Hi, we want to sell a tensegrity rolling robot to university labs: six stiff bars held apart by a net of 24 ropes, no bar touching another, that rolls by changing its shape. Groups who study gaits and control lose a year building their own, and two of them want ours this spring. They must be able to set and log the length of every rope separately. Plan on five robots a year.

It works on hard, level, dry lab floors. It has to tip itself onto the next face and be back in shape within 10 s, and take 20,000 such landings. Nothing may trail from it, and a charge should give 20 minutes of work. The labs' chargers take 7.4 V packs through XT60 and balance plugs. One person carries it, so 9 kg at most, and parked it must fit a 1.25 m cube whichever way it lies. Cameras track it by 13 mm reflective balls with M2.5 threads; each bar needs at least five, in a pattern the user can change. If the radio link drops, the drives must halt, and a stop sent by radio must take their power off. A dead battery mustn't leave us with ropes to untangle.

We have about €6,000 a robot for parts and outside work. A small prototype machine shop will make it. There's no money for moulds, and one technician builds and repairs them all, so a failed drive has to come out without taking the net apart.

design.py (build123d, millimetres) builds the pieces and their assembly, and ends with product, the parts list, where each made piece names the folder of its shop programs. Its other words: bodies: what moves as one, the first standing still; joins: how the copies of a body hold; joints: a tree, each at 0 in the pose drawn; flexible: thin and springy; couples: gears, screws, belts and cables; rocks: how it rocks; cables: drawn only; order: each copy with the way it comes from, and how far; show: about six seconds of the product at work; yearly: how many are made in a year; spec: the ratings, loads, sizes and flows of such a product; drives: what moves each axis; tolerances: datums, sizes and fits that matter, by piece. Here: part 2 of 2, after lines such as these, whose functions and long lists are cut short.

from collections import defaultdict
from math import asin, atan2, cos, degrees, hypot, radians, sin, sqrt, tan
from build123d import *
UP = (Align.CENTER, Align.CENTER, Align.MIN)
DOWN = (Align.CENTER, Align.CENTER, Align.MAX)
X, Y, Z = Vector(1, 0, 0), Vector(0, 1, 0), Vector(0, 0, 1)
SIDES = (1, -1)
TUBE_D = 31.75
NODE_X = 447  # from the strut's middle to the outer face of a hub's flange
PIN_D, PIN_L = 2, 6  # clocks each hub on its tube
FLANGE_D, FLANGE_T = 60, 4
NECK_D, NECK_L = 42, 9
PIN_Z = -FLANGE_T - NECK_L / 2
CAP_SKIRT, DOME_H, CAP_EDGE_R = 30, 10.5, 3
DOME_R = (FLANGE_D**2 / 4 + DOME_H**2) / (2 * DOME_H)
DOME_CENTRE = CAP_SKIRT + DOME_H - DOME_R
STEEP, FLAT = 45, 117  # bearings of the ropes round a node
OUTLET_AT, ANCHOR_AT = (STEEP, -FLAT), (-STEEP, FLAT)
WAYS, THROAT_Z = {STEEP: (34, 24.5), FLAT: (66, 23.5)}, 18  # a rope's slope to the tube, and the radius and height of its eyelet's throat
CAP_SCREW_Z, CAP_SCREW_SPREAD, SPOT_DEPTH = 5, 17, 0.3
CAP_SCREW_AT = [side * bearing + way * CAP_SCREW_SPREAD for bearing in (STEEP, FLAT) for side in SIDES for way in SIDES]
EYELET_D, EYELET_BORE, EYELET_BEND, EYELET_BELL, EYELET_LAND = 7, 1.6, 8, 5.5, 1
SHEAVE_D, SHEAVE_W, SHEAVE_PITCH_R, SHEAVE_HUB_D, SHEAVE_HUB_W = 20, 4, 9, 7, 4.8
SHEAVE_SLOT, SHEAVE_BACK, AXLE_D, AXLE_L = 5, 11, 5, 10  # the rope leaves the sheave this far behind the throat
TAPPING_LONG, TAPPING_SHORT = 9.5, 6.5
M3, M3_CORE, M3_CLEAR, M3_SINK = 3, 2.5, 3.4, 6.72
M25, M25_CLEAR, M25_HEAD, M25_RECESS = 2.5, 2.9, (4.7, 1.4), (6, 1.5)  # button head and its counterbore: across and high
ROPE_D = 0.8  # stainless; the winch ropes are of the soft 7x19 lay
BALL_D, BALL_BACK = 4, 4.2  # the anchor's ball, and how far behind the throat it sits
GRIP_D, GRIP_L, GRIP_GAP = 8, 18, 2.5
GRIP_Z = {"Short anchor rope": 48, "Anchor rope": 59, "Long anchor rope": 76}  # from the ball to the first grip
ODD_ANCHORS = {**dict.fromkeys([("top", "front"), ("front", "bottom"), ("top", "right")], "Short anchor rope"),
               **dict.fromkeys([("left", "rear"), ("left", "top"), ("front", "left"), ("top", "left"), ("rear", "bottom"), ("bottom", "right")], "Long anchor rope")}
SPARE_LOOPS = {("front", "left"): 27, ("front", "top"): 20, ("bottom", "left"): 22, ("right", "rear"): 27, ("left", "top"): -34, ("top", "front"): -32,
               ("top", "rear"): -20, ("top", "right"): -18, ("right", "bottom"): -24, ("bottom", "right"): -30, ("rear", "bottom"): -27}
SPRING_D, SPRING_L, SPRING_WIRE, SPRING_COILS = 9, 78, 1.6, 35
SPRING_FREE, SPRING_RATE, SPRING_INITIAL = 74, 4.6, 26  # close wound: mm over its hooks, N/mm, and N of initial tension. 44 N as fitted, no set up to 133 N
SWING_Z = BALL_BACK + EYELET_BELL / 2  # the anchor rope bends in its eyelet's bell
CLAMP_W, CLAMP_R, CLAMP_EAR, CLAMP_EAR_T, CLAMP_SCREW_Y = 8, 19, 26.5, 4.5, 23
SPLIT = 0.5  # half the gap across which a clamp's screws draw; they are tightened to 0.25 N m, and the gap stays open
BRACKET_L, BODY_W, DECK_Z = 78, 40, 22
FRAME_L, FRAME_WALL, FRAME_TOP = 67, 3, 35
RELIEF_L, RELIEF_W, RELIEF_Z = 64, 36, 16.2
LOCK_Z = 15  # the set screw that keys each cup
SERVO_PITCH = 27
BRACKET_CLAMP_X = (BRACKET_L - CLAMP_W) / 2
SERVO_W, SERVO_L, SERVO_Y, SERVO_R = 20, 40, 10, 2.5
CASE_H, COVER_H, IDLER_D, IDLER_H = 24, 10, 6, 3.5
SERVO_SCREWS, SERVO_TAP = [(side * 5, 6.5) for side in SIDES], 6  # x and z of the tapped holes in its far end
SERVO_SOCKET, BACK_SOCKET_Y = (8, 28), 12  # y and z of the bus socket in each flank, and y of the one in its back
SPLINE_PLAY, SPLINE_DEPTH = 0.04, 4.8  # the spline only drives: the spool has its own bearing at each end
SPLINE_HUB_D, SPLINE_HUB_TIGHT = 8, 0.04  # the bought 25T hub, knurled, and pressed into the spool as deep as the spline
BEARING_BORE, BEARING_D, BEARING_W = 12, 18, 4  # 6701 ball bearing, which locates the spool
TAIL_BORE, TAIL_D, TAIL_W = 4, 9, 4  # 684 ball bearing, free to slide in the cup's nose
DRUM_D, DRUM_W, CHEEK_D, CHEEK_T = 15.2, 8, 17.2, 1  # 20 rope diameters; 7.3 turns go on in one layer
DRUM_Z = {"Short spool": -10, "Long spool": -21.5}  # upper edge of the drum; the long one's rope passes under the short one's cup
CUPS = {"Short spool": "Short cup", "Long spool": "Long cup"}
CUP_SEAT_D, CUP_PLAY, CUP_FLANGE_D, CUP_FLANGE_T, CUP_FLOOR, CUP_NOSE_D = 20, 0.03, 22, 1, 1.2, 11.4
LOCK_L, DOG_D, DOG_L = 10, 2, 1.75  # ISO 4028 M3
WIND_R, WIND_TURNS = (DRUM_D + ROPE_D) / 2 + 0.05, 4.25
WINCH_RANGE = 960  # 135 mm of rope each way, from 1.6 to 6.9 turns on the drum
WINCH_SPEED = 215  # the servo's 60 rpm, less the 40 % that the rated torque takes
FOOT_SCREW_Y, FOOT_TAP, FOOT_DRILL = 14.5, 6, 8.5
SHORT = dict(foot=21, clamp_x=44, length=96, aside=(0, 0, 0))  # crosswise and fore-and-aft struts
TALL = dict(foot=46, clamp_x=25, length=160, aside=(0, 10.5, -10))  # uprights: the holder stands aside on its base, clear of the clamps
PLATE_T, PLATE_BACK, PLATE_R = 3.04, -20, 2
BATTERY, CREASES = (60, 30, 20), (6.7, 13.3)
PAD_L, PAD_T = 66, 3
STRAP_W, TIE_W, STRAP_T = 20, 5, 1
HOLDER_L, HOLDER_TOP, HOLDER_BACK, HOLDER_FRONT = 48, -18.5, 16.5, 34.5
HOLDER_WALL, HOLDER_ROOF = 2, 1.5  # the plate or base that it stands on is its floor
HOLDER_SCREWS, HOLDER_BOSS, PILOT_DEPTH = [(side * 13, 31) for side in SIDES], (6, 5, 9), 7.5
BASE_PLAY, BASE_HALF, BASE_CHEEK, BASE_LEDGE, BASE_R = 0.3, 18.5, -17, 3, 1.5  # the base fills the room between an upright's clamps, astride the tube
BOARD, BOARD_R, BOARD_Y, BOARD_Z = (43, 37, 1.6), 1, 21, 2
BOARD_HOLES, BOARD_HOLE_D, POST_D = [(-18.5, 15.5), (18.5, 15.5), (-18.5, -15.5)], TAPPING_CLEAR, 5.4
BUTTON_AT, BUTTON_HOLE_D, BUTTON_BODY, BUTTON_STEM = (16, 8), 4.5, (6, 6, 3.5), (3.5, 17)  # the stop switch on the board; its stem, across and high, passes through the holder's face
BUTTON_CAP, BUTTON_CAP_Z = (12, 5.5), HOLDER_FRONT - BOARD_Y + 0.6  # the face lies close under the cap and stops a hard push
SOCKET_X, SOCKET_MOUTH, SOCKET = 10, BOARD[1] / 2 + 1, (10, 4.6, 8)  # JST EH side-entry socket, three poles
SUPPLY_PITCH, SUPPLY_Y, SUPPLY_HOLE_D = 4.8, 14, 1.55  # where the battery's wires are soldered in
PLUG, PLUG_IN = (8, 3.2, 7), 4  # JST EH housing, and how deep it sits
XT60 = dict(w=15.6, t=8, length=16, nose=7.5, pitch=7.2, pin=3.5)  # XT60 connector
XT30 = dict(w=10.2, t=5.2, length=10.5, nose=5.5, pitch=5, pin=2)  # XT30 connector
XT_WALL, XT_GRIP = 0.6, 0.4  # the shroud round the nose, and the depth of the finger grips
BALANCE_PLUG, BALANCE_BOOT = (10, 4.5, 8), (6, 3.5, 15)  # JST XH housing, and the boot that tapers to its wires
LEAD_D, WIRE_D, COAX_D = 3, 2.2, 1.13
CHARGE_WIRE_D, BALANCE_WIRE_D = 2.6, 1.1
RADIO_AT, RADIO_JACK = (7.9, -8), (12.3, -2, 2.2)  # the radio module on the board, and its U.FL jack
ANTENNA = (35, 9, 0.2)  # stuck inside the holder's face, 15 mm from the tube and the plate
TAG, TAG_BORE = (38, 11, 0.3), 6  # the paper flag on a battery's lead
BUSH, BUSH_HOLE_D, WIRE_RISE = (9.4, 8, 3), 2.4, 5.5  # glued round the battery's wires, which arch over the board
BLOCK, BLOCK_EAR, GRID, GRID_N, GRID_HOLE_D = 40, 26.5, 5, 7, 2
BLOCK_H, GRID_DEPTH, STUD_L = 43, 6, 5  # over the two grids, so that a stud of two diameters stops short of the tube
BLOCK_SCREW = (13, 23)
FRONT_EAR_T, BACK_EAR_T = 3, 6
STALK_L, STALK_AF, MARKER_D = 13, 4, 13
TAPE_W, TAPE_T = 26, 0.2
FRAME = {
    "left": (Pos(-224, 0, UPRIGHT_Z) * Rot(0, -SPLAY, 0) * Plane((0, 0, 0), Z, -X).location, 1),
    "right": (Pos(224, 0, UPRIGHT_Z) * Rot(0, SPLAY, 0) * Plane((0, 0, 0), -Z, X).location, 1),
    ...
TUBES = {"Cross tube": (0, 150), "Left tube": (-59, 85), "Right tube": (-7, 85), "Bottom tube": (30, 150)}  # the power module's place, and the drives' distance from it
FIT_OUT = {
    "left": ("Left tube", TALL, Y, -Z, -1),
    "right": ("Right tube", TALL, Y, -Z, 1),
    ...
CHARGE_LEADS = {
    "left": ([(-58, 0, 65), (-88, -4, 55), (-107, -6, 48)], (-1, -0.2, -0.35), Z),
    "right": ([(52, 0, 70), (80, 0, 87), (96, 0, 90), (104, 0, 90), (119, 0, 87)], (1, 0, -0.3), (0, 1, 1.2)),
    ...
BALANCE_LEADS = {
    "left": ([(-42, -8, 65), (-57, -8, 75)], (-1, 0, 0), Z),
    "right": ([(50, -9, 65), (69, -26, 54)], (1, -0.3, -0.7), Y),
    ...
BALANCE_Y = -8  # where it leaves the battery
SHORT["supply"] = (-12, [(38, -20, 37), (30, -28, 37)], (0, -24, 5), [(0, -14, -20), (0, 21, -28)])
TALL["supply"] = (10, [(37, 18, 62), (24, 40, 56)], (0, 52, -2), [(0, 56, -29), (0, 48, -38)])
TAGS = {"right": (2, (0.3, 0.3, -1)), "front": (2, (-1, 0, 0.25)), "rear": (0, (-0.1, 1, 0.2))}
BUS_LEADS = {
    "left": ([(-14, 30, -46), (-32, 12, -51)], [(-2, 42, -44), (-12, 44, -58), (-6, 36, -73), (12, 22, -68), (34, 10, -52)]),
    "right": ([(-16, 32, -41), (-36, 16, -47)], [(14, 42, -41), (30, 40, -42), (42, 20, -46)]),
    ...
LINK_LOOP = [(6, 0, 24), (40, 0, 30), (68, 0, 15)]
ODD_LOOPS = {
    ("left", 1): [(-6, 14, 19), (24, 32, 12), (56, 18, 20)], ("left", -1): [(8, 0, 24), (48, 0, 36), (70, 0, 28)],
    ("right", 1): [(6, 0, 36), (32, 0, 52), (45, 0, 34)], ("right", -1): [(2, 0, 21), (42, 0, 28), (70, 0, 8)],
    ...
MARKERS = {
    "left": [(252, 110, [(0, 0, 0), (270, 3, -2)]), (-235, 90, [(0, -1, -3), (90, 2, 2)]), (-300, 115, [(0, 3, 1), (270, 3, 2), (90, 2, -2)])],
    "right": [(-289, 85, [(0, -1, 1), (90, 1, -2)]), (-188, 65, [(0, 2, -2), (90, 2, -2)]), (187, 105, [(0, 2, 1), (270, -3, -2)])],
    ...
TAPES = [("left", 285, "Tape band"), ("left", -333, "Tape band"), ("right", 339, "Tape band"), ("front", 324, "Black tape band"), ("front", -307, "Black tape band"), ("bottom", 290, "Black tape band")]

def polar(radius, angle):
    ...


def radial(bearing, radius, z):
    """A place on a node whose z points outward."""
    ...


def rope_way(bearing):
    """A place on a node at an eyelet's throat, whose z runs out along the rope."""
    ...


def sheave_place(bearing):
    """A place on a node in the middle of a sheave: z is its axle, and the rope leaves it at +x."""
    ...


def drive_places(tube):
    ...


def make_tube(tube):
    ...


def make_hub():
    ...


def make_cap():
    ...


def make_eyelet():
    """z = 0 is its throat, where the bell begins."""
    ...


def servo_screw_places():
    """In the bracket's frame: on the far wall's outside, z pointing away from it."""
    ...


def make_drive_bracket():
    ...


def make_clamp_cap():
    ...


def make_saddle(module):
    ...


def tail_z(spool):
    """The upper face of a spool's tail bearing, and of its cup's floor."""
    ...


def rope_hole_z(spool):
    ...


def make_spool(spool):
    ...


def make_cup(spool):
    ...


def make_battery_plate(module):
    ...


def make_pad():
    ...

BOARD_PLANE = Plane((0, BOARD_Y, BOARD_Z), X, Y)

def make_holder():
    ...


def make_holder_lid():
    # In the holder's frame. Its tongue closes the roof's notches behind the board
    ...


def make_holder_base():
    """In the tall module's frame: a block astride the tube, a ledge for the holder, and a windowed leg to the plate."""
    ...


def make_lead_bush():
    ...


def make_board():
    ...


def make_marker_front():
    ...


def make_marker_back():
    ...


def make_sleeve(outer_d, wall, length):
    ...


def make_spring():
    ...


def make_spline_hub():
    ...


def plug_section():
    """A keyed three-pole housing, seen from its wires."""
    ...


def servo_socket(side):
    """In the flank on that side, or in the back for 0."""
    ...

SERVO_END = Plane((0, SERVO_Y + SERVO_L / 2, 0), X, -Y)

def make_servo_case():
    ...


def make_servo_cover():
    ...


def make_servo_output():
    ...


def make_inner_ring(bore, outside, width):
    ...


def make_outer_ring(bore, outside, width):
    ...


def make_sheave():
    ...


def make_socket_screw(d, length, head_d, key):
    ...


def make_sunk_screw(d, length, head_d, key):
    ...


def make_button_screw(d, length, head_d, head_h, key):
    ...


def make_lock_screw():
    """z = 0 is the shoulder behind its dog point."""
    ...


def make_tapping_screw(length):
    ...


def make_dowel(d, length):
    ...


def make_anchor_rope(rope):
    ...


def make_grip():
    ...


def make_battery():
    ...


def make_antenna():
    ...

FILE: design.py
def make_stop_switch():
    """z = 0 is the board's face."""
    with BuildPart() as part:
        Box(*BUTTON_BODY, align=UP)
        Cylinder(BUTTON_STEM[0] / 2, BUTTON_STEM[1], align=UP)
    return part.part


def make_stop_cap():
    with BuildPart() as part:
        Cylinder(BUTTON_CAP[0] / 2, BUTTON_CAP[1], align=UP)
        chamfer(part.edges().group_by(Axis.Z)[-1], 0.8)
        Cylinder(BUTTON_STEM[0] / 2, BOARD[2] + BUTTON_STEM[1] - BUTTON_CAP_Z, align=UP, mode=Mode.SUBTRACT)
    return part.part


def make_lead_tag():
    """Folded round the pair of wires, which run along z; the flag points along x."""
    length, width, thickness = TAG
    with BuildPart() as part:
        with BuildSketch():
            Circle(TAG_BORE / 2 + thickness)
            Rectangle(length, 2 * thickness, align=(Align.MIN, Align.CENTER))
            Circle(TAG_BORE / 2, mode=Mode.SUBTRACT)
        extrude(amount=width / 2, both=True)
    return part.part


def make_strap(width):
    """Round the plate, the pad and the battery; z = 0 is the plate's face toward the tube."""
    height = PLATE_T + PAD_T + BATTERY[2]
    with BuildPart() as part:
        with BuildSketch(Plane.YZ), Locations((0, height / 2)):
            RectangleRounded(BATTERY[1] + 2 * STRAP_T, height + 2 * STRAP_T, 0.5 + STRAP_T)
            RectangleRounded(BATTERY[1], height, 0.5, mode=Mode.SUBTRACT)
        extrude(amount=width / 2, both=True)
    return part.part


def make_strap_tail():
    root, edge = BATTERY[1] / 2 + STRAP_T, HOLDER_FRONT + 0.2
    inside = [(root, 21), (root, 12), (edge, PLATE_T + 0.5), (edge, -5)]
    with BuildPart() as part:
        with BuildSketch(Plane.YZ):
            Polygon(*inside, *[(y + STRAP_T, z + 0.6) for y, z in inside[::-1]], align=None)
        extrude(amount=STRAP_W / 2, both=True)
    return part.part


def make_bus_plug():
    section = plug_section()
    with BuildPart() as part:
        extrude(Pos(0, 0, -PLUG_IN) * section, PLUG[2], dir=Z)
    return part.part


def make_bus_socket():
    section = plug_section()
    with BuildPart() as part:
        Box(*SOCKET, align=DOWN)
        extrude(section, PLUG_IN, dir=-Z, mode=Mode.SUBTRACT)
    return part.part


def xt_section(size, inset=0.0):
    with BuildSketch() as sketch:
        Rectangle(size["w"] - 2 * inset, size["t"] - 2 * inset)
        chamfer(sketch.vertices().group_by(Axis.X)[-1], 0.3 * size["t"] - inset / 2)
    return sketch.sketch


def make_battery_plug(size):
    """The half with the sockets. z = 0 is the shoulder behind its nose."""
    outside, nose, body = xt_section(size), xt_section(size, XT_WALL), size["length"] - size["nose"]
    with BuildPart() as part:
        extrude(outside, body, dir=-Z)
        extrude(nose, size["nose"], dir=Z)
        with GridLocations(size["pitch"], 0, 2, 1):
            Cylinder(size["pin"] / 2, size["nose"], align=UP, mode=Mode.SUBTRACT)
        with Locations(*[(-XT_WALL, side * size["t"] / 2, -body / 2) for side in SIDES]):
            Box(size["w"] / 2, 2 * XT_GRIP, body / 2, mode=Mode.SUBTRACT)
    return part.part


def make_supply_plug():
    outside, nose = xt_section(XT30), xt_section(XT30, XT_WALL)
    with BuildPart() as part:
        extrude(outside, XT30["length"], dir=Z)
        extrude(nose, XT30["nose"], dir=Z, mode=Mode.SUBTRACT)
        with GridLocations(XT30["pitch"], 0, 2, 1):
            Cylinder(XT30["pin"] / 2, XT30["nose"], align=UP)
    return part.part


def make_balance_plug():
    with BuildPart() as part:
        for z, size in ((0, BALANCE_BOOT), (BALANCE_BOOT[2], BALANCE_PLUG)):
            with BuildSketch(Plane.XY.offset(z)):
                RectangleRounded(*size[:2], 1)
        loft()
        with Locations((0, 0, BALANCE_BOOT[2])):
            Box(*BALANCE_PLUG, align=UP)
            with Locations((0, 0, BALANCE_PLUG[2])), GridLocations(2.5, 0, 3, 1):
                Box(1.2, 1.2, 4, align=DOWN, mode=Mode.SUBTRACT)
    return part.part


def make_marker_stalk():
    with BuildPart() as part:
        with BuildSketch():
            RegularPolygon(STALK_AF / 2, 6, major_radius=False)
        extrude(amount=STALK_L)
        with Locations((0, 0, -STUD_L)):
            Cylinder(M25 / 2, STALK_L + 2 * STUD_L, align=UP)
    return part.part


def make_marker_ball():
    with BuildPart() as part:
        with Locations((0, 0, MARKER_D / 2 - 0.5)):
            Sphere(MARKER_D / 2)
        split(bisect_by=Plane.XY)
        Cylinder(M25 / 2, STUD_L + 1.5, align=UP, mode=Mode.SUBTRACT)
    return part.part


# ---------------------------------------------------------------- where everything goes

places, bodies = defaultdict(list), {name: [] for name in FRAME}
joins, joints, drives, couples, cables, order, last_steps = [], [], [], [], [], [], []


def point(place, *xyz):
    return (place * Pos(*xyz)).position


def way(place, direction=Z):
    return (point(place, *direction) - place.position).normalized()


def numbers(vector):
    return [round(v, 4) for v in vector]


def copy(piece, place, body):
    places[piece].append(place)
    name = f"{piece}-{len(places[piece])}"
    bodies.setdefault(body, []).append(name)
    return name


def put(names, direction, travel):
    return {"put": names, "from": numbers(direction), "travel": travel}


def cable(d, finish, *runs):
    """Each run is a body, a frame, and points with their directions in that frame."""
    cables.append({"d": d, "finish": finish, "through": [[body, numbers(point(place, *p)), numbers(way(place, Vector(along)))] for body, place, points in runs for p, along in points]})


def loose(points, first, last):
    """Directions for a lead that hangs in a smooth curve through these points."""
    points = [Vector(p) for p in points]
    return list(zip(points, [first, *[(b - p).normalized() + (p - a).normalized() for a, p, b in zip(points, points[1:], points[2:])], last]))


def hang_lead(strut, frame, root, leaves, lead, d, colours, pitch):
    """Wires side by side, from the battery to a plug that hangs free. Gives the place of that plug's root."""
    points, pointing, wide = lead
    plug = Plane(points[-1], Vector(pointing).cross(Vector(wide)).cross(Vector(pointing)), pointing).location
    for k, colour in enumerate(colours):
        lane, across, run = k - (len(colours) - 1) / 2, Z, []
        for p, along in loose([root, *points], leaves, way(plug))[:-1]:
            across = along.cross(across).cross(along).normalized()
            run.append((p + across * lane * d, along))
        cable(d, colour, (strut, frame, [*run, (point(plug, lane * pitch, 0, 0), way(plug))]))
    return frame * plug


def hinge(name, on, moves, at, axis, **more):
    joints.append({"name": name, "type": "hinge", "on": on, "moves": moves, "at": numbers(at), "axis": numbers(axis), **more})


def node_on(place, outward, end):
    return place * Plane((end * NODE_X, 0, 0), outward * Z, end * X).location


def landing(cap):
    """The turn about the uprights' two domes that sets this cap's rounded edge on the floor."""
    rim = FLANGE_D / 2 - CAP_EDGE_R
    edge = point(cap, rim, 0, DOME_CENTRE + sqrt((DOME_R - CAP_EDGE_R) ** 2 - rim**2)) - Z * DOME_R
    return degrees(atan2(edge.Z, abs(edge.Y)) + asin((DOME_R - CAP_EDGE_R) / hypot(edge.Y, edge.Z))) * (1 if edge.Y < 0 else -1)


# It rests on three caps: the feet of the two uprights, and the rear cap of the bottom strut.
RESTING = Pos(0, 0, DOME_R) * Rot(landing(node_on(*FRAME["bottom"], -1)), 0, 0) * Pos(0, 0, -DOME_R)
STRUTS = {name: (RESTING * place, outward) for name, (place, outward) in FRAME.items()}
AFT, ALOFT = way(RESTING, Y), way(RESTING, Z)  # the frame's own y and z


def node_place(strut, end):
    return node_on(*STRUTS[strut], end)


def close_clamps(strut, frame, xs, halves, tube):
    """Clamp caps opposite the halves that lie on the tube, with their screws."""
    caps, screws = [], []
    for x, half in zip(xs, halves):
        place = frame * Pos(x, 0, 0) * Rot(180, 0, 0)
        caps.append(copy("Clamp cap", place, strut))
        screws += [copy("Screw M3x10", place * Pos(0, side * CLAMP_SCREW_Y, SPLIT + CLAMP_EAR_T), strut) for side in SIDES]
        joins.append([caps[-1], tube, "clamp"])
    joins.extend([half, tube, "clamp"] for half in dict.fromkeys(halves))
    return [put(caps, -way(frame), 25), put(screws, -way(frame), 15)]


def fit_node(strut, end, tube):
    node, outward = node_place(strut, end), STRUTS[strut][1]
    hub = copy("Hub", node, strut)
    steps = [{"put": [hub]}]
    for bearing in (*OUTLET_AT, *ANCHOR_AT):
        seat = node * rope_way(bearing)
        eyelet = copy("Eyelet", seat, strut)
        steps.append(put([eyelet], way(seat), 15))
        joins.append([eyelet, hub, "glue"])
    for bearing in OUTLET_AT:
        name, seat = f"sheave {len(sheaves) + 1}", node * sheave_place(bearing)
        wheel, sleeve = copy("Sheave", seat, name), copy("Sheave hub", seat * Pos(0, 0, -SHEAVE_HUB_W / 2), strut)
        axle = copy("Sheave pin", seat * Pos(0, 0, -AXLE_L / 2), strut)
        steps += [put([wheel, sleeve], way(node), 35), put([axle], way(seat), 35)]
        joins.extend([[axle, hub, "glue"], [sleeve, axle, "press"]])
        hinge(name, strut, name, seat.position, way(seat))
        sheaves[strut, end, bearing] = name
    order.append({"group": hub, "steps": steps})
    pin_seat = node * radial(90 - 90 * outward, NECK_D / 2 - PIN_L - 0.3, PIN_Z)
    pin = copy("Hub pin", pin_seat, strut)
    joins.extend([[hub, tube, "glue"], [pin, hub, "glue"]])
    last_steps.append(put([copy("Cap", node, strut)], way(node), 30))
    for bearing in CAP_SCREW_AT:
        seat = node * radial(bearing, FLANGE_D / 2 - SPOT_DEPTH, CAP_SCREW_Z)
        last_steps.append(put([copy("Screw 2.2x9.5", seat, strut)], way(seat), 12))
    hubs[strut, end] = hub
    return [put(["@" + hub], way(node), 25), put([pin], way(pin_seat), 10)]


def fit_drive(strut, end, x, tube):
    """Each spool goes into its cup and takes its rope on the bench. The cups go in from outside, after their ropes, and centre the bracket on the tube's slot before it is clamped.
    The servos plug on last, so a servo or a rope is changed with the bracket in place."""
    frame = STRUTS[strut][0] * Pos(x, 0, 0)
    bracket, up, across = copy("Drive bracket", frame, strut), way(frame), way(frame, Y)
    first, last, plugs = [put([bracket], up, 25)], [], []
    for spool_piece, side, bearing in zip(DRUM_Z, (end, -end), OUTLET_AT):
        name, seat = f"winch {len(winches) + 1}", frame * Pos(side * SERVO_PITCH / 2, 0, DECK_Z)
        rotor, head, tail = seat * Rot(0, 0, 90 + 90 * end), seat * Pos(0, 0, -BEARING_W), seat * Pos(0, 0, tail_z(spool_piece) - TAIL_W)
        cup, spool, spline_hub = copy(CUPS[spool_piece], seat, strut), copy(spool_piece, rotor, name), copy("Spline hub", rotor, name)
        bearings = [[copy(f"{kind} outer ring", place, strut), copy(f"{kind} inner ring", place, name)] for kind, place in (("Bearing", head), ("Tail bearing", tail))]
        lock = copy("Set screw M3x10", seat * radial(-90, (CUP_SEAT_D - CUP_PLAY) / 2, LOCK_Z - DECK_Z), strut)
        case, cover, output = copy("Servo case", seat, strut), copy("Servo cover", seat, strut), copy("Servo output", rotor, name)
        for socket in (end,) if side == end else (-end, 0):
            mouth = seat * servo_socket(socket).location
            plug = copy("Bus plug", mouth, strut)
            plugs.append(put([plug], way(mouth), 8))
            joins.append([plug, cover, "press"])  # a keyed plug with a friction lock, pulled by hand
        order.extend([{"group": spool, "steps": [{"put": [spool]}, put([spline_hub], up, 10), put(bearings[0], up, 10), put(bearings[1], -up, 10)]},
                      {"group": cup, "steps": [{"put": [cup]}, put(["@" + spool], up, 40)]}])
        first += [put(["@" + cup], up, 55), put([lock], -across, 15)]
        last.append(put([case, cover, output], up, 25))
        joins.append([spline_hub, spool, "press"])
        joins.extend([inner, spool, "press"] for _, inner in bearings)  # k5 at the tail, js6 where the spline hub swells the journal; the outer rings slip into the cup, and the servo shuts the upper one in
        hinge(name, strut, name, seat.position, up, range=[-WINCH_RANGE, WINCH_RANGE])
        # A step asks 0.7 N m at most, the eyelet's dry friction included. The peak is what the 1.3 A limit leaves: 125 N at the drum, which the spring takes without set.
        drives.append({"joint": name, "by": [case, output], "rated": 0.8, "peak": 1.0, "speed": WINCH_SPEED, "brake": False})
        winches[name] = dict(strut=strut, end=end, bearing=bearing, rotor=rotor, piece=spool_piece, sheave=sheaves[strut, end, bearing])
    screws = [copy("Screw M2.5x6", frame * place * Pos(0, 0, -M25_RECESS[1]), strut) for place in servo_screw_places()]
    # The link lead loops from the back of the inner servo to the far flank of the outer one.
    y, z, proud = SERVO_SOCKET[0], DECK_Z + SERVO_SOCKET[1], PLUG[2] - PLUG_IN
    start, goal = Vector(-end * SERVO_PITCH / 2, BACK_SOCKET_Y, DECK_Z + CASE_H + COVER_H + proud), Vector(end * (SERVO_PITCH / 2 + SERVO_W / 2 + proud), y, z)
    bight = [(end * a, y + b, z + c) for a, b, c in ODD_LOOPS.get((strut, end), LINK_LOOP)]
    cable(LEAD_D, "black rubber", (strut, frame, loose([start, *bight, goal + end * X * 18, goal], Z, -end * X)))
    return [*first, *close_clamps(strut, frame, [side * BRACKET_CLAMP_X for side in SIDES], [bracket] * 2, tube), *last, put(screws, across, 15), *plugs]


def fit_power(strut, tube):
    tube_piece, module, y_way, z_way, lead_end = FIT_OUT[strut]
    own = Plane((TUBES[tube_piece][0], 0, 0), y_way.cross(z_way), z_way).location
    frame, tall = STRUTS[strut][0] * own, module is TALL
    aside = Pos(*module["aside"])
    deck, board_seat, up, xs = frame * Pos(0, 0, module["foot"]), frame * aside * BOARD_PLANE.location, way(frame), [side * module["clamp_x"] for side in SIDES]

    board, holder, lid = copy("Board", board_seat, strut), copy("Holder", frame * aside, strut), copy("Holder lid", frame * aside, strut)
    mouths = {side: aside * Plane((side * SOCKET_X, BOARD_Y + BOARD[2] + SOCKET[1] / 2, BOARD_Z - SOCKET_MOUTH), -X, -Z).location for side in SIDES}
    sockets = [copy("Bus socket", frame * mouth, strut) for mouth in mouths.values()]
    plugs = [copy("Bus plug", frame * mouth, strut) for mouth in mouths.values()]
    bush = copy("Lead bush", frame * aside * Pos(0, 0, HOLDER_TOP + HOLDER_ROOF - BUSH[2]), strut)
    antenna = copy("Antenna", board_seat * Pos(0, 0, HOLDER_FRONT - HOLDER_WALL - BOARD_Y), strut)
    switch, button = copy("Stop switch", board_seat * Pos(*BUTTON_AT, BOARD[2]), strut), copy("Stop cap", board_seat * Pos(*BUTTON_AT, BUTTON_CAP_Z), strut)
    board_screws = [copy("Screw 2.2x6.5", board_seat * Pos(*hole) * Rot(180, 0, 0), strut) for hole in BOARD_HOLES]
    plate = copy("Long battery plate" if tall else "Battery plate", deck, strut)
    saddles = [copy("Tall saddle" if tall else "Saddle", frame * Pos(x, 0, 0), strut) for x in xs]
    screws = [copy("Screw M3x8", deck * Pos(x, side * FOOT_SCREW_Y, PLATE_T), strut) for x in xs for side in SIDES]
    screws += [copy("Screw 2.2x9.5", deck * Pos(*hole, PLATE_T), strut) for hole in HOLDER_SCREWS]
    pad, battery = copy("Pad", deck * Pos(0, 0, PLATE_T), strut), copy("Battery", deck * Pos(0, 0, PLATE_T + PAD_T), strut)
    strap = [copy("Battery tie", deck, strut)] if tall else [copy("Strap", deck, strut), copy("Strap tail", deck, strut)]
    joins.extend([*[[socket, board, "solder"] for socket in sockets], *[[plug, socket, "press"] for plug, socket in zip(plugs, sockets)], [switch, board, "solder"], [button, switch, "press"], [bush, holder, "glue"], [antenna, holder, "glue"], [pad, plate, "glue"], [strap[0], battery, "tie"], [strap[0], plate, "tie"]])
    order.extend([{"group": board, "steps": [{"put": [board]}, put([*sockets, switch], way(board_seat), 10)]},
                  {"group": holder, "steps": [{"put": [holder]}, put([bush, antenna], -way(board_seat), 18), put(["@" + board], -way(board_seat), 15), put(board_screws, -way(board_seat), 12), put([button], way(board_seat), 10), put([lid], up, 42)]}])
    carried = copy("Holder base", frame, strut) if tall else holder
    if tall:
        ledge_screws = [copy("Screw 2.2x9.5", frame * aside * Pos(*hole, SHORT["foot"] + BASE_LEDGE), strut) for hole in HOLDER_SCREWS]
        order.append({"group": carried, "steps": [{"put": [carried]}, put(["@" + holder], way(board_seat), 20), put(ledge_screws, up, 40)]})
    order.append({"group": plate, "steps": [{"put": [plate]}, put(saddles, -up, 15), put(["@" + carried], -up, 50), put(screws, up, 15), put([pad], up, 10), put([battery], up, 15), {"put": strap, "in_place": "wound"}]})

    # The antenna's lead, from the radio module's jack
    jack, feed = Vector(RADIO_JACK) + Z * BOARD[2], Vector(-ANTENNA[0] / 4, 0, HOLDER_FRONT - HOLDER_WALL - BOARD_Y - ANTENNA[2] - COAX_D / 2)
    cable(COAX_D, "black rubber", (strut, board_seat, [(jack, -X), (feed, -X)]))

    # Bus leads, from the board to the inner servo of each drive
    for end, x, points in zip(SIDES, drive_places(tube_piece), BUS_LEADS[strut]):
        side, proud = round(end * way(own, X).X), PLUG[2] - PLUG_IN
        goal = point(own.inverse(), x - end * (SERVO_PITCH / 2 + SERVO_W / 2 + proud), SERVO_SOCKET[0], DECK_Z + SERVO_SOCKET[1])
        cable(LEAD_D, "black rubber", (strut, frame, loose([point(mouths[side], 0, 0, proud), *points, goal], -Z, side * X)))

    # Supply lead, from the battery through the XT30 pair to the board
    root, leaves = Vector(lead_end * BATTERY[0] / 2, 0, module["foot"] + PLATE_T + PAD_T + BATTERY[2] / 2), lead_end * X
    y, out, centre, back = module["supply"]
    pair = Plane(centre, X, -Z).location
    isolator = [copy("Isolator plug", frame * pair, strut), copy("Supply plug", frame * pair, strut)]
    for side, colour in zip(SIDES, ("red rubber", "black rubber")):
        pole, above = side * XT30["pitch"] / 2, -Z * side * lead_end * WIRE_D / 2
        land = point(aside, side * SUPPLY_PITCH / 2, BOARD_Y + BOARD[2], BOARD_Z - SUPPLY_Y)
        inside = point(aside, side * SUPPLY_PITCH / 2, BOARD_Y + BOARD[2] + WIRE_RISE, HOLDER_TOP + HOLDER_ROOF)
        cable(WIRE_D, colour, (strut, frame, loose([root + Y * y + above, *[Vector(lead_end * a, b, c) + above for a, b, c in out], point(pair, pole, 0, XT30["nose"] - XT30["length"])], leaves, -Z)))
        cable(WIRE_D, colour, (strut, frame, [*loose([point(pair, pole, 0, XT30["length"]), *[Vector(p) + X * pole for p in back], inside - Z * BUSH[2]], -Z, Z), (inside, Z), (land, -Y)]))

    # The charge lead and the balance lead hang free, for the charger.
    charge = hang_lead(strut, frame, root, leaves, CHARGE_LEADS[strut], CHARGE_WIRE_D, ("black rubber", "red rubber"), XT60["pitch"])
    balance = hang_lead(strut, frame, root + Y * BALANCE_Y, leaves, BALANCE_LEADS[strut], BALANCE_WIRE_D, ("black rubber", "dark red rubber", "red rubber"), BALANCE_WIRE_D)
    free = [copy("Battery plug", charge * Pos(0, 0, XT60["length"] - XT60["nose"]), strut), copy("Balance plug", balance, strut)]
    tags = []
    if strut in TAGS:
        k, flag = TAGS[strut]
        at, along = loose([root, *CHARGE_LEADS[strut][0]], X, X)[k + 1]
        tag = copy("Lead tag", frame * Plane(at, along.cross(Vector(flag)).cross(along), along).location, strut)
        tags.append({"put": [tag], "in_place": "wound"})
    return [put(["@" + plate], up, 60), *close_clamps(strut, frame, xs, saddles, tube), put(plugs, -up, 10), put(isolator, up, 5), put(free, up, 5), *tags]


def fit_marker(strut, x, roll, balls, tube):
    frame = STRUTS[strut][0] * Pos(x, 0, 0) * Rot(roll, 0, 0)
    front, back = copy("Marker block front", frame, strut), copy("Marker block back", frame * Rot(180, 0, 0), strut)
    screws = [copy("Screw 2.2x9.5", frame * Pos(a * BLOCK_SCREW[0], b * BLOCK_SCREW[1], SPLIT + FRONT_EAR_T), strut) for a in SIDES for b in SIDES]
    joins.extend([[front, tube, "clamp"], [back, tube, "clamp"]])
    steps = [put([back], -way(frame), 25), put([front], way(frame), 25), put(screws, way(frame), 25)]
    for face, row, column in balls:
        seat = frame * Rot(face, 0, 0) * Pos(row * GRID, column * GRID, (BLOCK if face % 180 else BLOCK_H) / 2)
        steps += [put([copy("Marker stalk", seat, strut)], way(seat), 12), put([copy("Marker ball", seat * Pos(0, 0, STALK_L), strut)], way(seat), 8)]
    return steps


hubs, sheaves, winches = {}, {}, {}

for strut, (place, _) in STRUTS.items():
    tube = copy(FIT_OUT[strut][0], place, strut)
    steps = [{"put": [tube]}]
    for end, x in zip(SIDES, drive_places(FIT_OUT[strut][0])):
        node_steps = fit_node(strut, end, tube)
        steps += fit_drive(strut, end, x, tube) + node_steps
    steps += fit_power(strut, tube)
    for x, piece in [(x, piece) for name, x, piece in TAPES if name == strut]:
        tape = copy(piece, place * Pos(x - TAPE_W / 2, 0, 0) * Rot(0, 90, 0), strut)
        joins.append([tape, tube, "glue"])
        steps.append({"put": [tape], "in_place": "wound"})
    for block in MARKERS[strut]:
        steps += fit_marker(strut, *block, tube)
    order.append({"group": f"{strut} strut", "steps": steps})
# A fixture, not drawn, holds the struts until the ropes are closed. Each winch rope comes wound in its cup; its tail is drawn
# along the tube by a fish wire and laid over its sheave. The ropes are cables, and so have no step of their own
order += [{"put": ["@left strut"]}, put(["@right strut"], X, 100), put(["@front strut"], -AFT, 100), put(["@rear strut"], AFT, 100), put(["@top strut"], ALOFT, 300), put(["@bottom strut"], -AFT, 800)]

# ---------------------------------------------------------------- the net

# The step from the rear face onto the front one: how far each strut goes against the uprights along the frame's y and z, and its turn about x. The step back is its mirror image.
# The frame crouches as it leans, so that it lands low: the springs then take 108 N at most, no rope slackens by more than 18 mm, and the struts stay 39 mm apart.
STEP = {"front": (80, -15, -6), "rear": (0, -130, -8), "top": (-95, -10, 10), "bottom": (60, -95, -30)}
TIPS_AT = 0.8  # the share of the stroke at which the centre of mass passes the edge


def pole(strut):
    """A strut has no pin and floats in all six freedoms; the turn about this point is only the way that it goes in the step"""
    y, z, turn = STEP[strut]
    shift = AFT * y + ALOFT * z
    return STRUTS[strut][0].position + shift / 2 + X.cross(shift) / (2 * tan(radians(turn / 2)))


def moved(strut, share):
    """How a strut has moved against the uprights at this share of the stroke."""
    return Pos(pole(strut)) * Rot(share * STEP[strut][2], 0, 0) * Pos(-pole(strut)) if strut in STEP else Location()


def rope_line(winch, share=0):
    """A rope's free span, from the eyelet at its anchor to the eyelet at its sheave, as the strut that anchors it sees it."""
    outlet = moved(winch["anchor"], -share) * moved(winch["strut"], share) * Pos(winch["mouth"])
    return outlet.position - winch["root"]


def wound(winch, share):
    """The winch's turn at this share of the stroke; positive winds in."""
    return degrees((rope_line(winch).length - rope_line(winch, share).length) / WIND_R)


def swung(winch, share):
    axis, line = winch["swing"], rope_line(winch, share)
    return degrees(atan2(rope_line(winch).cross(line).dot(axis), rope_line(winch).dot(line)))


# At a spring's far hook: the eye that the winch rope makes from its grip and back into it, and the loop of spare rope.
LAY, EYE_R = ROPE_D + 0.05, SPRING_WIRE / 2 + ROPE_D / 2 + 0.2
EYE = [((0, 0, -GRIP_GAP), Z), ((0, EYE_R, 0), Z), ((0, 0, EYE_R), -Y), ((0, -EYE_R, 0), -Z), ((0, -LAY, -GRIP_GAP), -Z), ((0, -LAY, -GRIP_GAP - GRIP_L), -Z)]


def spare_loop(length):
    r = length / 4
    return [((0, LAY, -GRIP_GAP - GRIP_L), Z), ((0, LAY, -GRIP_GAP), Z), ((0, 4, -0.5), (0, 1, 0.3)), ((0, length - r, r), Y), ((0, length, 0), -Z), ((0, length - r, -r), -Y), ((0, 5, -1.6), (0, -1, 0.2))]


for number, (name, winch) in enumerate(winches.items(), 1):
    strut, node = winch["strut"], node_place(winch["strut"], winch["end"])
    outlet, sheave = node * rope_way(winch["bearing"]), node * sheave_place(winch["bearing"])
    # A rope that leaves steeply arrives flat at the neighbouring node, and the other way round.
    anchor = min(hubs, key=lambda other: (node_place(*other).position - point(outlet, 0, 0, 540)).length)
    inlet = node_place(*anchor) * rope_way(FLAT if winch["bearing"] == STEEP else -STEEP)
    winch.update(anchor=anchor[0], mouth=point(outlet, 0, 0, EYELET_BELL / 2), root=point(inlet, 0, 0, EYELET_BELL / 2))
    line, tendon = rope_line(winch), f"tendon {number}"
    winch.update(tendon=tendon, swing=line.cross(rope_line(winch, 1)).normalized())
    ball = point(inlet, 0, 0, -BALL_BACK)
    line = winch["mouth"] - ball
    frame = Plane(ball, line.cross(ALOFT).cross(line).cross(line), line).location
    rope_piece = ODD_ANCHORS.get((anchor[0], strut), "Anchor rope")
    coil = frame * Pos(0, 0, GRIP_Z[rope_piece] + GRIP_L + GRIP_GAP)
    spare = SPARE_LOOPS.get((anchor[0], strut), 0)
    hooks = [coil, coil * Pos(0, 0, SPRING_L) * Rot(0, 180, 180 * (spare < 0))]  # z points into the spring
    rope, spring = copy(rope_piece, frame, tendon), copy("Spring", coil, tendon)
    grips = [copy("Grip", hook * Pos(0, 0, -GRIP_GAP - GRIP_L), tendon) for hook in hooks]
    joins += [[rope, hubs[anchor], "tie"], [grips[0], rope, "clamp"], [rope, spring, "tie"]]
    # A rope bends any way at its seat; the hinge and its range are only the swing of this step
    hinge(tendon, anchor[0], tendon, point(frame, 0, 0, SWING_Z), winch["swing"], flexes=rope, range=[-2, round(swung(winch, 1)) + 2])
    order += [put([spring], way(frame), 10), put(grips, way(frame, X), 10), {"put": [rope], "in_place": "threaded"}]

    # The winch rope: from its stop in the drum, out of the cup's window, along the bore, over the sheave, through the eyelet and the grip, round the spring's hook and back.
    hole_z, wrap = rope_hole_z(winch["piece"]), 180 - WAYS[abs(winch["bearing"])][0]
    turns = [((*polar(WIND_R, -a), hole_z + a / 360 * LAY), (*polar(1, -a - 90), 0)) for a in (6, *range(45, round(WIND_TURNS * 360) + 1, 45))]
    winding = [((0, 0, hole_z), X), ((DRUM_D / 2, 0, hole_z), X), *turns]
    over_sheave = [((*polar(SHEAVE_PITCH_R, wrap * k / 4), 0), (*polar(1, wrap * k / 4 - 90), 0)) for k in range(4, -1, -1)]
    cable(ROPE_D, "stainless steel", (name, winch["rotor"], winding), (strut, sheave, over_sheave), (strut, outlet, [((0, 0, 0), Z)]),
          (strut, Location(), [(winch["mouth"] - line.normalized() * EYELET_BELL, -line)]), (tendon, hooks[1], [((0, 0, -GRIP_GAP - GRIP_L), Z), *EYE]))
    if spare:
        cable(ROPE_D, "stainless steel", (tendon, hooks[1], spare_loop(abs(spare))))
order += last_steps

leading = []
for strut, parent, path, sign in [*[(strut, "left", strut, 1) for strut in STEP], ("right", "top", "top", -1)]:
    name = max((name for name, winch in winches.items() if winch["strut"] == strut), key=lambda name: abs(wound(winches[name], 1)))
    leading.append(name)
    hinge(f"{strut} strut", parent, strut, pole(path), X)
    couples.append({"follows": f"{strut} strut", "drive": name, "ratio": round(sign * STEP[path][2] / wound(winches[name], 1), 6), "cable": True})


def step(share, end, seconds):
    """To this share of the stroke, resting on that end of the bottom strut."""
    move = {"rock": round(landing(moved("bottom", share) * node_place("bottom", end)), 1)}
    for name, winch in winches.items():
        move[name] = round(share * wound(winch, 1) if name in leading else wound(winch, share), 1)
        move[winch["sheave"]] = round(move[name] * WIND_R / SHEAVE_PITCH_R, 1)
        move[winch["tendon"]] = round(swung(winch, share), 1)
    return {"move": move, "seconds": seconds, "steady": True}


if __name__ == "__main__":
    shape = {
        **{tube: make_tube(tube) for tube in TUBES}, **{spool: make_spool(spool) for spool in DRUM_Z}, **{rope: make_anchor_rope(rope) for rope in GRIP_Z},
        **{cup: make_cup(spool) for spool, cup in CUPS.items()}, **dict.fromkeys(["Tape band", "Black tape band"], make_sleeve(TUBE_D + 2 * TAPE_T, TAPE_T, TAPE_W)),
        "Hub": make_hub(), "Cap": make_cap(), "Eyelet": make_eyelet(), "Hub pin": make_dowel(PIN_D, PIN_L),
        "Sheave": make_sheave(), "Sheave hub": make_sleeve(SHEAVE_HUB_D, (SHEAVE_HUB_D - AXLE_D) / 2, SHEAVE_HUB_W), "Sheave pin": make_dowel(AXLE_D, AXLE_L),
        "Drive bracket": make_drive_bracket(), "Clamp cap": make_clamp_cap(), "Saddle": make_saddle(SHORT), "Tall saddle": make_saddle(TALL),
        "Servo case": make_servo_case(), "Servo cover": make_servo_cover(), "Servo output": make_servo_output(), "Spline hub": make_spline_hub(),
        "Bearing inner ring": make_inner_ring(BEARING_BORE, BEARING_D, BEARING_W), "Bearing outer ring": make_outer_ring(BEARING_BORE, BEARING_D, BEARING_W),
        "Tail bearing inner ring": make_inner_ring(TAIL_BORE, TAIL_D, TAIL_W), "Tail bearing outer ring": make_outer_ring(TAIL_BORE, TAIL_D, TAIL_W),
        "Battery plate": make_battery_plate(SHORT), "Long battery plate": make_battery_plate(TALL), "Pad": make_pad(), "Battery": make_battery(),
        "Strap": make_strap(STRAP_W), "Strap tail": make_strap_tail(), "Battery tie": make_strap(TIE_W),
        "Holder": make_holder(), "Holder lid": make_holder_lid(), "Holder base": make_holder_base(), "Lead bush": make_lead_bush(), "Board": make_board(), "Bus socket": make_bus_socket(), "Bus plug": make_bus_plug(),
        "Battery plug": make_battery_plug(XT60), "Isolator plug": make_battery_plug(XT30), "Supply plug": make_supply_plug(), "Balance plug": make_balance_plug(), "Stop switch": make_stop_switch(), "Stop cap": make_stop_cap(), "Antenna": make_antenna(), "Lead tag": make_lead_tag(),
        "Marker block front": make_marker_front(), "Marker block back": make_marker_back(), "Marker stalk": make_marker_stalk(), "Marker ball": make_marker_ball(),
        "Grip": make_grip(), "Spring": make_spring(),
        "Screw M3x10": make_socket_screw(M3, 10, 5.5, 2.5), "Screw M2.5x6": make_button_screw(M25, 6, *M25_HEAD, 1.5), "Screw M3x8": make_sunk_screw(M3, 8, M3_SINK, 2), "Set screw M3x10": make_lock_screw(),
        "Screw 2.2x9.5": make_tapping_screw(TAPPING_LONG), "Screw 2.2x6.5": make_tapping_screw(TAPPING_SHORT),
    }

    def copies(piece):
        return [place * shape[piece] for place in places[piece]]

    assembly = Compound(children=[
        *copies("Cross tube"),  # Cross tube
        *copies("Left tube"),  # Left tube
        *copies("Right tube"),  # Right tube
        *copies("Bottom tube"),  # Bottom tube
        *copies("Hub"),  # Hub
        *copies("Cap"),  # Cap
        *copies("Sheave"),  # Sheave
        *copies("Sheave hub"),  # Sheave hub
        *copies("Sheave pin"),  # Sheave pin
        *copies("Eyelet"),  # Eyelet
        *copies("Hub pin"),  # Hub pin
        *copies("Drive bracket"),  # Drive bracket
        *copies("Clamp cap"),  # Clamp cap
        *copies("Servo case"),  # Servo case
        *copies("Servo cover"),  # Servo cover
        *copies("Servo output"),  # Servo output
        *copies("Bearing inner ring"),  # Bearing inner ring
        *copies("Bearing outer ring"),  # Bearing outer ring
        *copies("Tail bearing inner ring"),  # Tail bearing inner ring
        *copies("Tail bearing outer ring"),  # Tail bearing outer ring
        *copies("Spline hub"),  # Spline hub
        *copies("Short spool"),  # Short spool
        *copies("Long spool"),  # Long spool
        *copies("Short cup"),  # Short cup
        *copies("Long cup"),  # Long cup
        *copies("Saddle"),  # Saddle
        *copies("Tall saddle"),  # Tall saddle
        *copies("Battery plate"),  # Battery plate
        *copies("Long battery plate"),  # Long battery plate
        *copies("Pad"),  # Pad
        *copies("Battery"),  # Battery
        *copies("Strap"),  # Strap
        *copies("Strap tail"),  # Strap tail
        *copies("Battery tie"),  # Battery tie
        *copies("Holder"),  # Holder
        *copies("Holder lid"),  # Holder lid
        *copies("Holder base"),  # Holder base
        *copies("Lead bush"),  # Lead bush
        *copies("Board"),  # Board
        *copies("Bus socket"),  # Bus socket
        *copies("Bus plug"),  # Bus plug
        *copies("Battery plug"),  # Battery plug
        *copies("Isolator plug"),  # Isolator plug
        *copies("Supply plug"),  # Supply plug
        *copies("Balance plug"),  # Balance plug
        *copies("Stop switch"),  # Stop switch
        *copies("Stop cap"),  # Stop cap
        *copies("Antenna"),  # Antenna
        *copies("Lead tag"),  # Lead tag
        *copies("Marker block front"),  # Marker block front
        *copies("Marker block back"),  # Marker block back
        *copies("Marker stalk"),  # Marker stalk
        *copies("Marker ball"),  # Marker ball
        *copies("Tape band"),  # Tape band
        *copies("Black tape band"),  # Black tape band
        *copies("Short anchor rope"),  # Short anchor rope
        *copies("Anchor rope"),  # Anchor rope
        *copies("Long anchor rope"),  # Long anchor rope
        *copies("Grip"),  # Grip
        *copies("Spring"),  # Spring
        *copies("Screw M3x10"),  # Screw M3x10
        *copies("Screw M2.5x6"),  # Screw M2.5x6
        *copies("Set screw M3x10"),  # Set screw M3x10
        *copies("Screw M3x8"),  # Screw M3x8
        *copies("Screw 2.2x9.5"),  # Screw 2.2x9.5
        *copies("Screw 2.2x6.5"),  # Screw 2.2x6.5
    ])

ALU, NYLON = "aluminium 6061-T6", "PA12"
SERVO = "bus servo 40 x 20 x 34, machined case with the shaft within 0.05 of its place, 7.4 V, 2 N m stall at 2.6 A, 60 rpm, 345:1 steel gears, settable current limit, 25T spline, 12-bit multi-turn encoder"
HOOK_AND_LOOP = "hook-and-loop battery strap 20 x 200"
XT30_PAIR = "XT30 connector pair 15 A"
BEARING = "ball bearing 6701-ZZ, 12 x 18 x 4"
SHEAVE = "ball-bearing rope pulley 20 x 4, bore 5, acetal wheel for 0.8 mm rope on a 695 bearing, 430 N static"


def made(piece, material, finish):
    return {piece: {"folder": piece.lower().replace(" ", "_"), "material": material, "finish": finish}}


def thread(male, d, pitch, start, end):
    return {"male": male, "d": d, "pitch": pitch, "from": start, "to": end}


product = {
    "name": "Six-bar tensegrity rolling robot",
    "yearly": 5,
    "pieces": {
        **{piece: entry for names, material, finish in [
            (TUBES, ALU, "#2b2c2b paint"),
            (["Drive bracket", "Clamp cap", "Saddle", "Tall saddle", "Battery plate", "Long battery plate", "Eyelet", *DRUM_Z, *CUPS.values()], ALU, "aluminium"),
            (["Hub"], NYLON, "#d5d7c8 plastic"),
            (["Cap", "Holder", "Holder lid", "Holder base", "Marker block front", "Marker block back"], NYLON, "#29292b plastic"),
            (["Pad"], "foam", "black rubber"),
            (["Lead bush"], "rubber", "black rubber"),
            (["Board"], "FR4", "green plastic"),
        ] for name in names for piece, entry in made(name, material, finish).items()},
        "Servo case": {"bought": SERVO, "material": ALU, "finish": "#2f7fa8 paint", "grams": 42,
                       "threads": [thread(False, M25, 0.45, *[numbers(SERVO_END.from_local_coords((*hole, depth))) for depth in (0, SERVO_TAP)]) for hole in SERVO_SCREWS]},
        "Servo cover": {"bought": SERVO, "material": "PA6-GF30", "finish": "#1f2224 plastic", "grams": 9},
        "Servo output": {"bought": SERVO, "material": "steel C45", "finish": "steel", "grams": 4},
        "Spline hub": {"bought": f"servo spline hub 25T, straight knurled, 8 x 4.8, {SPLINE_HUB_D + SPLINE_HUB_TIGHT:.2f} over the knurl", "material": "brass C360", "finish": "brass"},
        "Spring": {"bought": f"extension spring with hooks, wire {SPRING_WIRE} EN 10270-1 DH, {SPRING_D} across, {SPRING_COILS} coils, {SPRING_FREE} mm free, {SPRING_RATE} N/mm, initial tension {SPRING_INITIAL} N", "material": "spring steel", "finish": "blackened steel", "grams": 13},
        "Bearing inner ring": {"bought": BEARING, "material": "bearing steel 100Cr6", "finish": "steel", "grams": 1},
        "Bearing outer ring": {"bought": BEARING, "material": "bearing steel 100Cr6", "finish": "steel", "grams": 2},
        "Tail bearing inner ring": {"bought": "BEARING 684"},
        "Tail bearing outer ring": {"bought": "BEARING 684"},
        "Sheave": {"bought": SHEAVE, "material": "acetal (POM)", "finish": "black plastic", "grams": 2.6},
        "Sheave hub": {"bought": SHEAVE, "material": "bearing steel 100Cr6", "finish": "steel", "grams": 0.7},
        "Sheave pin": {"bought": "ISO2338 5x10"},
        "Stop switch": {"bought": "tactile switch 6 x 6, 17 high, 2.5 N", "material": "PA6", "finish": "black plastic", "grams": 0.5},
        "Stop cap": {"bought": "push-on cap for tactile switch, 12 across, red", "material": "ABS", "finish": "#b8201c plastic", "grams": 0.6},
        "Antenna": {"bought": "adhesive flex antenna 2.4 GHz 35 x 9 with U.FL lead", "material": "PET", "finish": "black plastic", "grams": 0.5},
        "Lead tag": {"bought": "adhesive paper flag label for cables", "material": "card", "finish": "#7d6c5c plastic", "flexible": True},
        "Battery": {"bought": "LiPo battery 2S 7.4 V 1000 mAh 25C with 10 A protection board and thermistor, and supply, charge and balance leads", "finish": "#c4c6c8 plastic", "grams": 62},
        "Strap": {"bought": HOOK_AND_LOOP, "material": "fabric", "finish": "#252628 plastic", "flexible": True, "grams": 2},
        "Strap tail": {"bought": HOOK_AND_LOOP, "material": "fabric", "finish": "#c2b23a plastic", "flexible": True, "grams": 1},
        "Battery tie": {"bought": "releasable cable tie 5 x 150", "material": "PA6", "finish": "black plastic", "flexible": True, "grams": 1},
        "Bus socket": {"bought": "JST EH socket, 3 poles, side entry, 3 A", "material": "PA6", "finish": "white plastic", "grams": 0.4},
        "Bus plug": {"bought": "JST EH plug, 3 poles, 3 A", "material": "PA6", "finish": "white plastic", "grams": 0.3},
        "Battery plug": {"bought": "XT60 plug 30 A, of the battery's charge lead", "material": "PA6", "finish": "#d9a833 plastic", "grams": 3.5},
        "Isolator plug": {"bought": XT30_PAIR, "material": "PA6", "finish": "black plastic", "grams": 1},
        "Supply plug": {"bought": XT30_PAIR, "material": "PA6", "finish": "black plastic", "grams": 1},
        "Balance plug": {"bought": "JST XH plug, 3 poles, with boot, of the battery's balance lead", "material": "PA6", "finish": "white plastic", "grams": 0.8},
        "Marker stalk": {"bought": "hexagon standoff M2.5 x 13, a 5 mm stud at each end", "material": "brass C360", "finish": "brass",
                         "threads": [thread(True, M25, -0.45, [0, 0, 0], [0, 0, -STUD_L]), thread(True, M25, 0.45, [0, 0, STALK_L], [0, 0, STALK_L + STUD_L])]},
        "Marker ball": {"bought": "reflective motion-capture marker 13 mm, M2.5", "material": "ABS", "finish": "#a9aba8 plastic", "threads": [thread(False, M25, 0.45, [0, 0, 0], [0, 0, STUD_L + 1.5])]},
        "Tape band": {"bought": "PVC tape, white, 26 wide", "material": "PVC", "finish": "#c9cac8 plastic", "flexible": True},
        "Black tape band": {"bought": "PVC tape, black, 26 wide", "material": "PVC", "finish": "#36383a plastic", "flexible": True},
        **{rope: {"bought": f"wire rope 0.8 mm 7x7 with swaged ball end, {z + 50} long", "material": "stainless steel 316", "finish": "stainless steel", "flexible": True} for rope, z in GRIP_Z.items()},
        "Grip": {"bought": "wire rope clip 8 x 18 with two set screws", "material": "stainless steel 303", "finish": "stainless steel", "grams": 5},
        "Hub pin": {"bought": "ISO2338 2x6"},
        "Screw M3x10": {"bought": "ISO4762 M3x10", "finish": "stainless steel"},
        "Screw M2.5x6": {"bought": "ISO7380 M2.5x6", "finish": "stainless steel"},
        "Set screw M3x10": {"bought": "set screw with dog point, ISO 4028, M3 x 10", "material": "stainless steel 304", "finish": "stainless steel", "threads": [thread(True, M3, 0.5, [0, 0, LOCK_L - DOG_L], [0, 0, 0])]},
        "Screw M3x8": {"bought": "ISO10642 M3x8", "finish": "stainless steel"},
        "Screw 2.2x9.5": {"bought": "TAPPING 2.2x9.5", "finish": "stainless steel"},
        "Screw 2.2x6.5": {"bought": "TAPPING 2.2x6.5", "finish": "stainless steel"},
    },
    "bodies": bodies,
    "joins": joins,
    "joints": joints,
    "couples": couples,
    "drives": drives,
    # Each strut has its own supply; no wire crosses to another.
    # Battery, 7.4 V 10 A -> XT30 pair, 15 A (the isolator) -> red and black wires -> J1 -> fuse F1, 7 A. The XT60 and balance plugs take the charger.
    # Servo rail, 7.4 V 5.2 A, through Q1 -> fuses F2 and F3, 3 A each -> J2 and J3, 3 A each.
    # J2, J3 -> bus lead -> inner servo -> link lead -> outer servo. Each servo has its own driver and encoder on the one-wire bus, limited to 1.3 A.
    # Logic rail, 3.3 V 0.1 A and 0.35 A in bursts, from U2 -> radio controller U1 -> coaxial lead -> antenna; watchdog U3, bus pull-up and lamp.
    # A lost link halts the winches where they are, with the rail on. A radio stop or a flat battery opens Q1, and so does U3, by resetting a controller that hangs for 1.6 s.
    # Stop switch S1 trips latch U4, which opens Q1 without U1 and lets go only when the XT30 pair is unplugged. U1 passes the stop to the other five struts by radio.
    # There is no brake or fan. After a cut each encoder still gives its drum's angle, and the marker balls give each span, which settles the number of turns.
    "cables": cables,
    "order": order,
    "rocks": {"axis": [1, 0, 0], "centre": [0, 0, DOME_R], "range": [0, round(landing(moved("bottom", 1) * node_place("bottom", 1)), 1)]},
    # It crouches and leans until it tips, lands on the front face, and only then regains its shape.
    "show": [step(TIPS_AT / 2, -1, 1.6), step(TIPS_AT, -1, 1.6), step(1, 1, 0.8), step(0.5, 1, 2), step(0, 1, 2)],
    # The far wall of each pocket sets its servo's shaft over the spool, and is cut in one set-up with the cups' seats.
    # A spool's seat passes the winch's torque from the spline hub's knurl, and the journal round it is gauged before that hub goes in.
    "tolerances": {"Drive bracket": {
        "datums": [[SERVO_PITCH / 2, BODY_W / 2 - 1, DECK_Z], *[[side * SERVO_PITCH / 2, CUP_SEAT_D / 2, (RELIEF_Z + DECK_Z) / 2] for side in SIDES]],
        "features": [{"at": [side * SERVO_PITCH / 2, SERVO_Y + SERVO_L / 2, FRAME_TOP - 1], "place": 0.02} for side in SIDES]},
        **{spool: {"features": [{"at": [0, SPLINE_HUB_D / 2, -SPLINE_DEPTH / 2], "size": "H7"}, {"at": [0, BEARING_BORE / 2, -BEARING_W / 2], "size": "js6"}]} for spool in DRUM_Z}},
    "spec": {
        "grams": 7000,
        "volts": 7.4,
    },
}
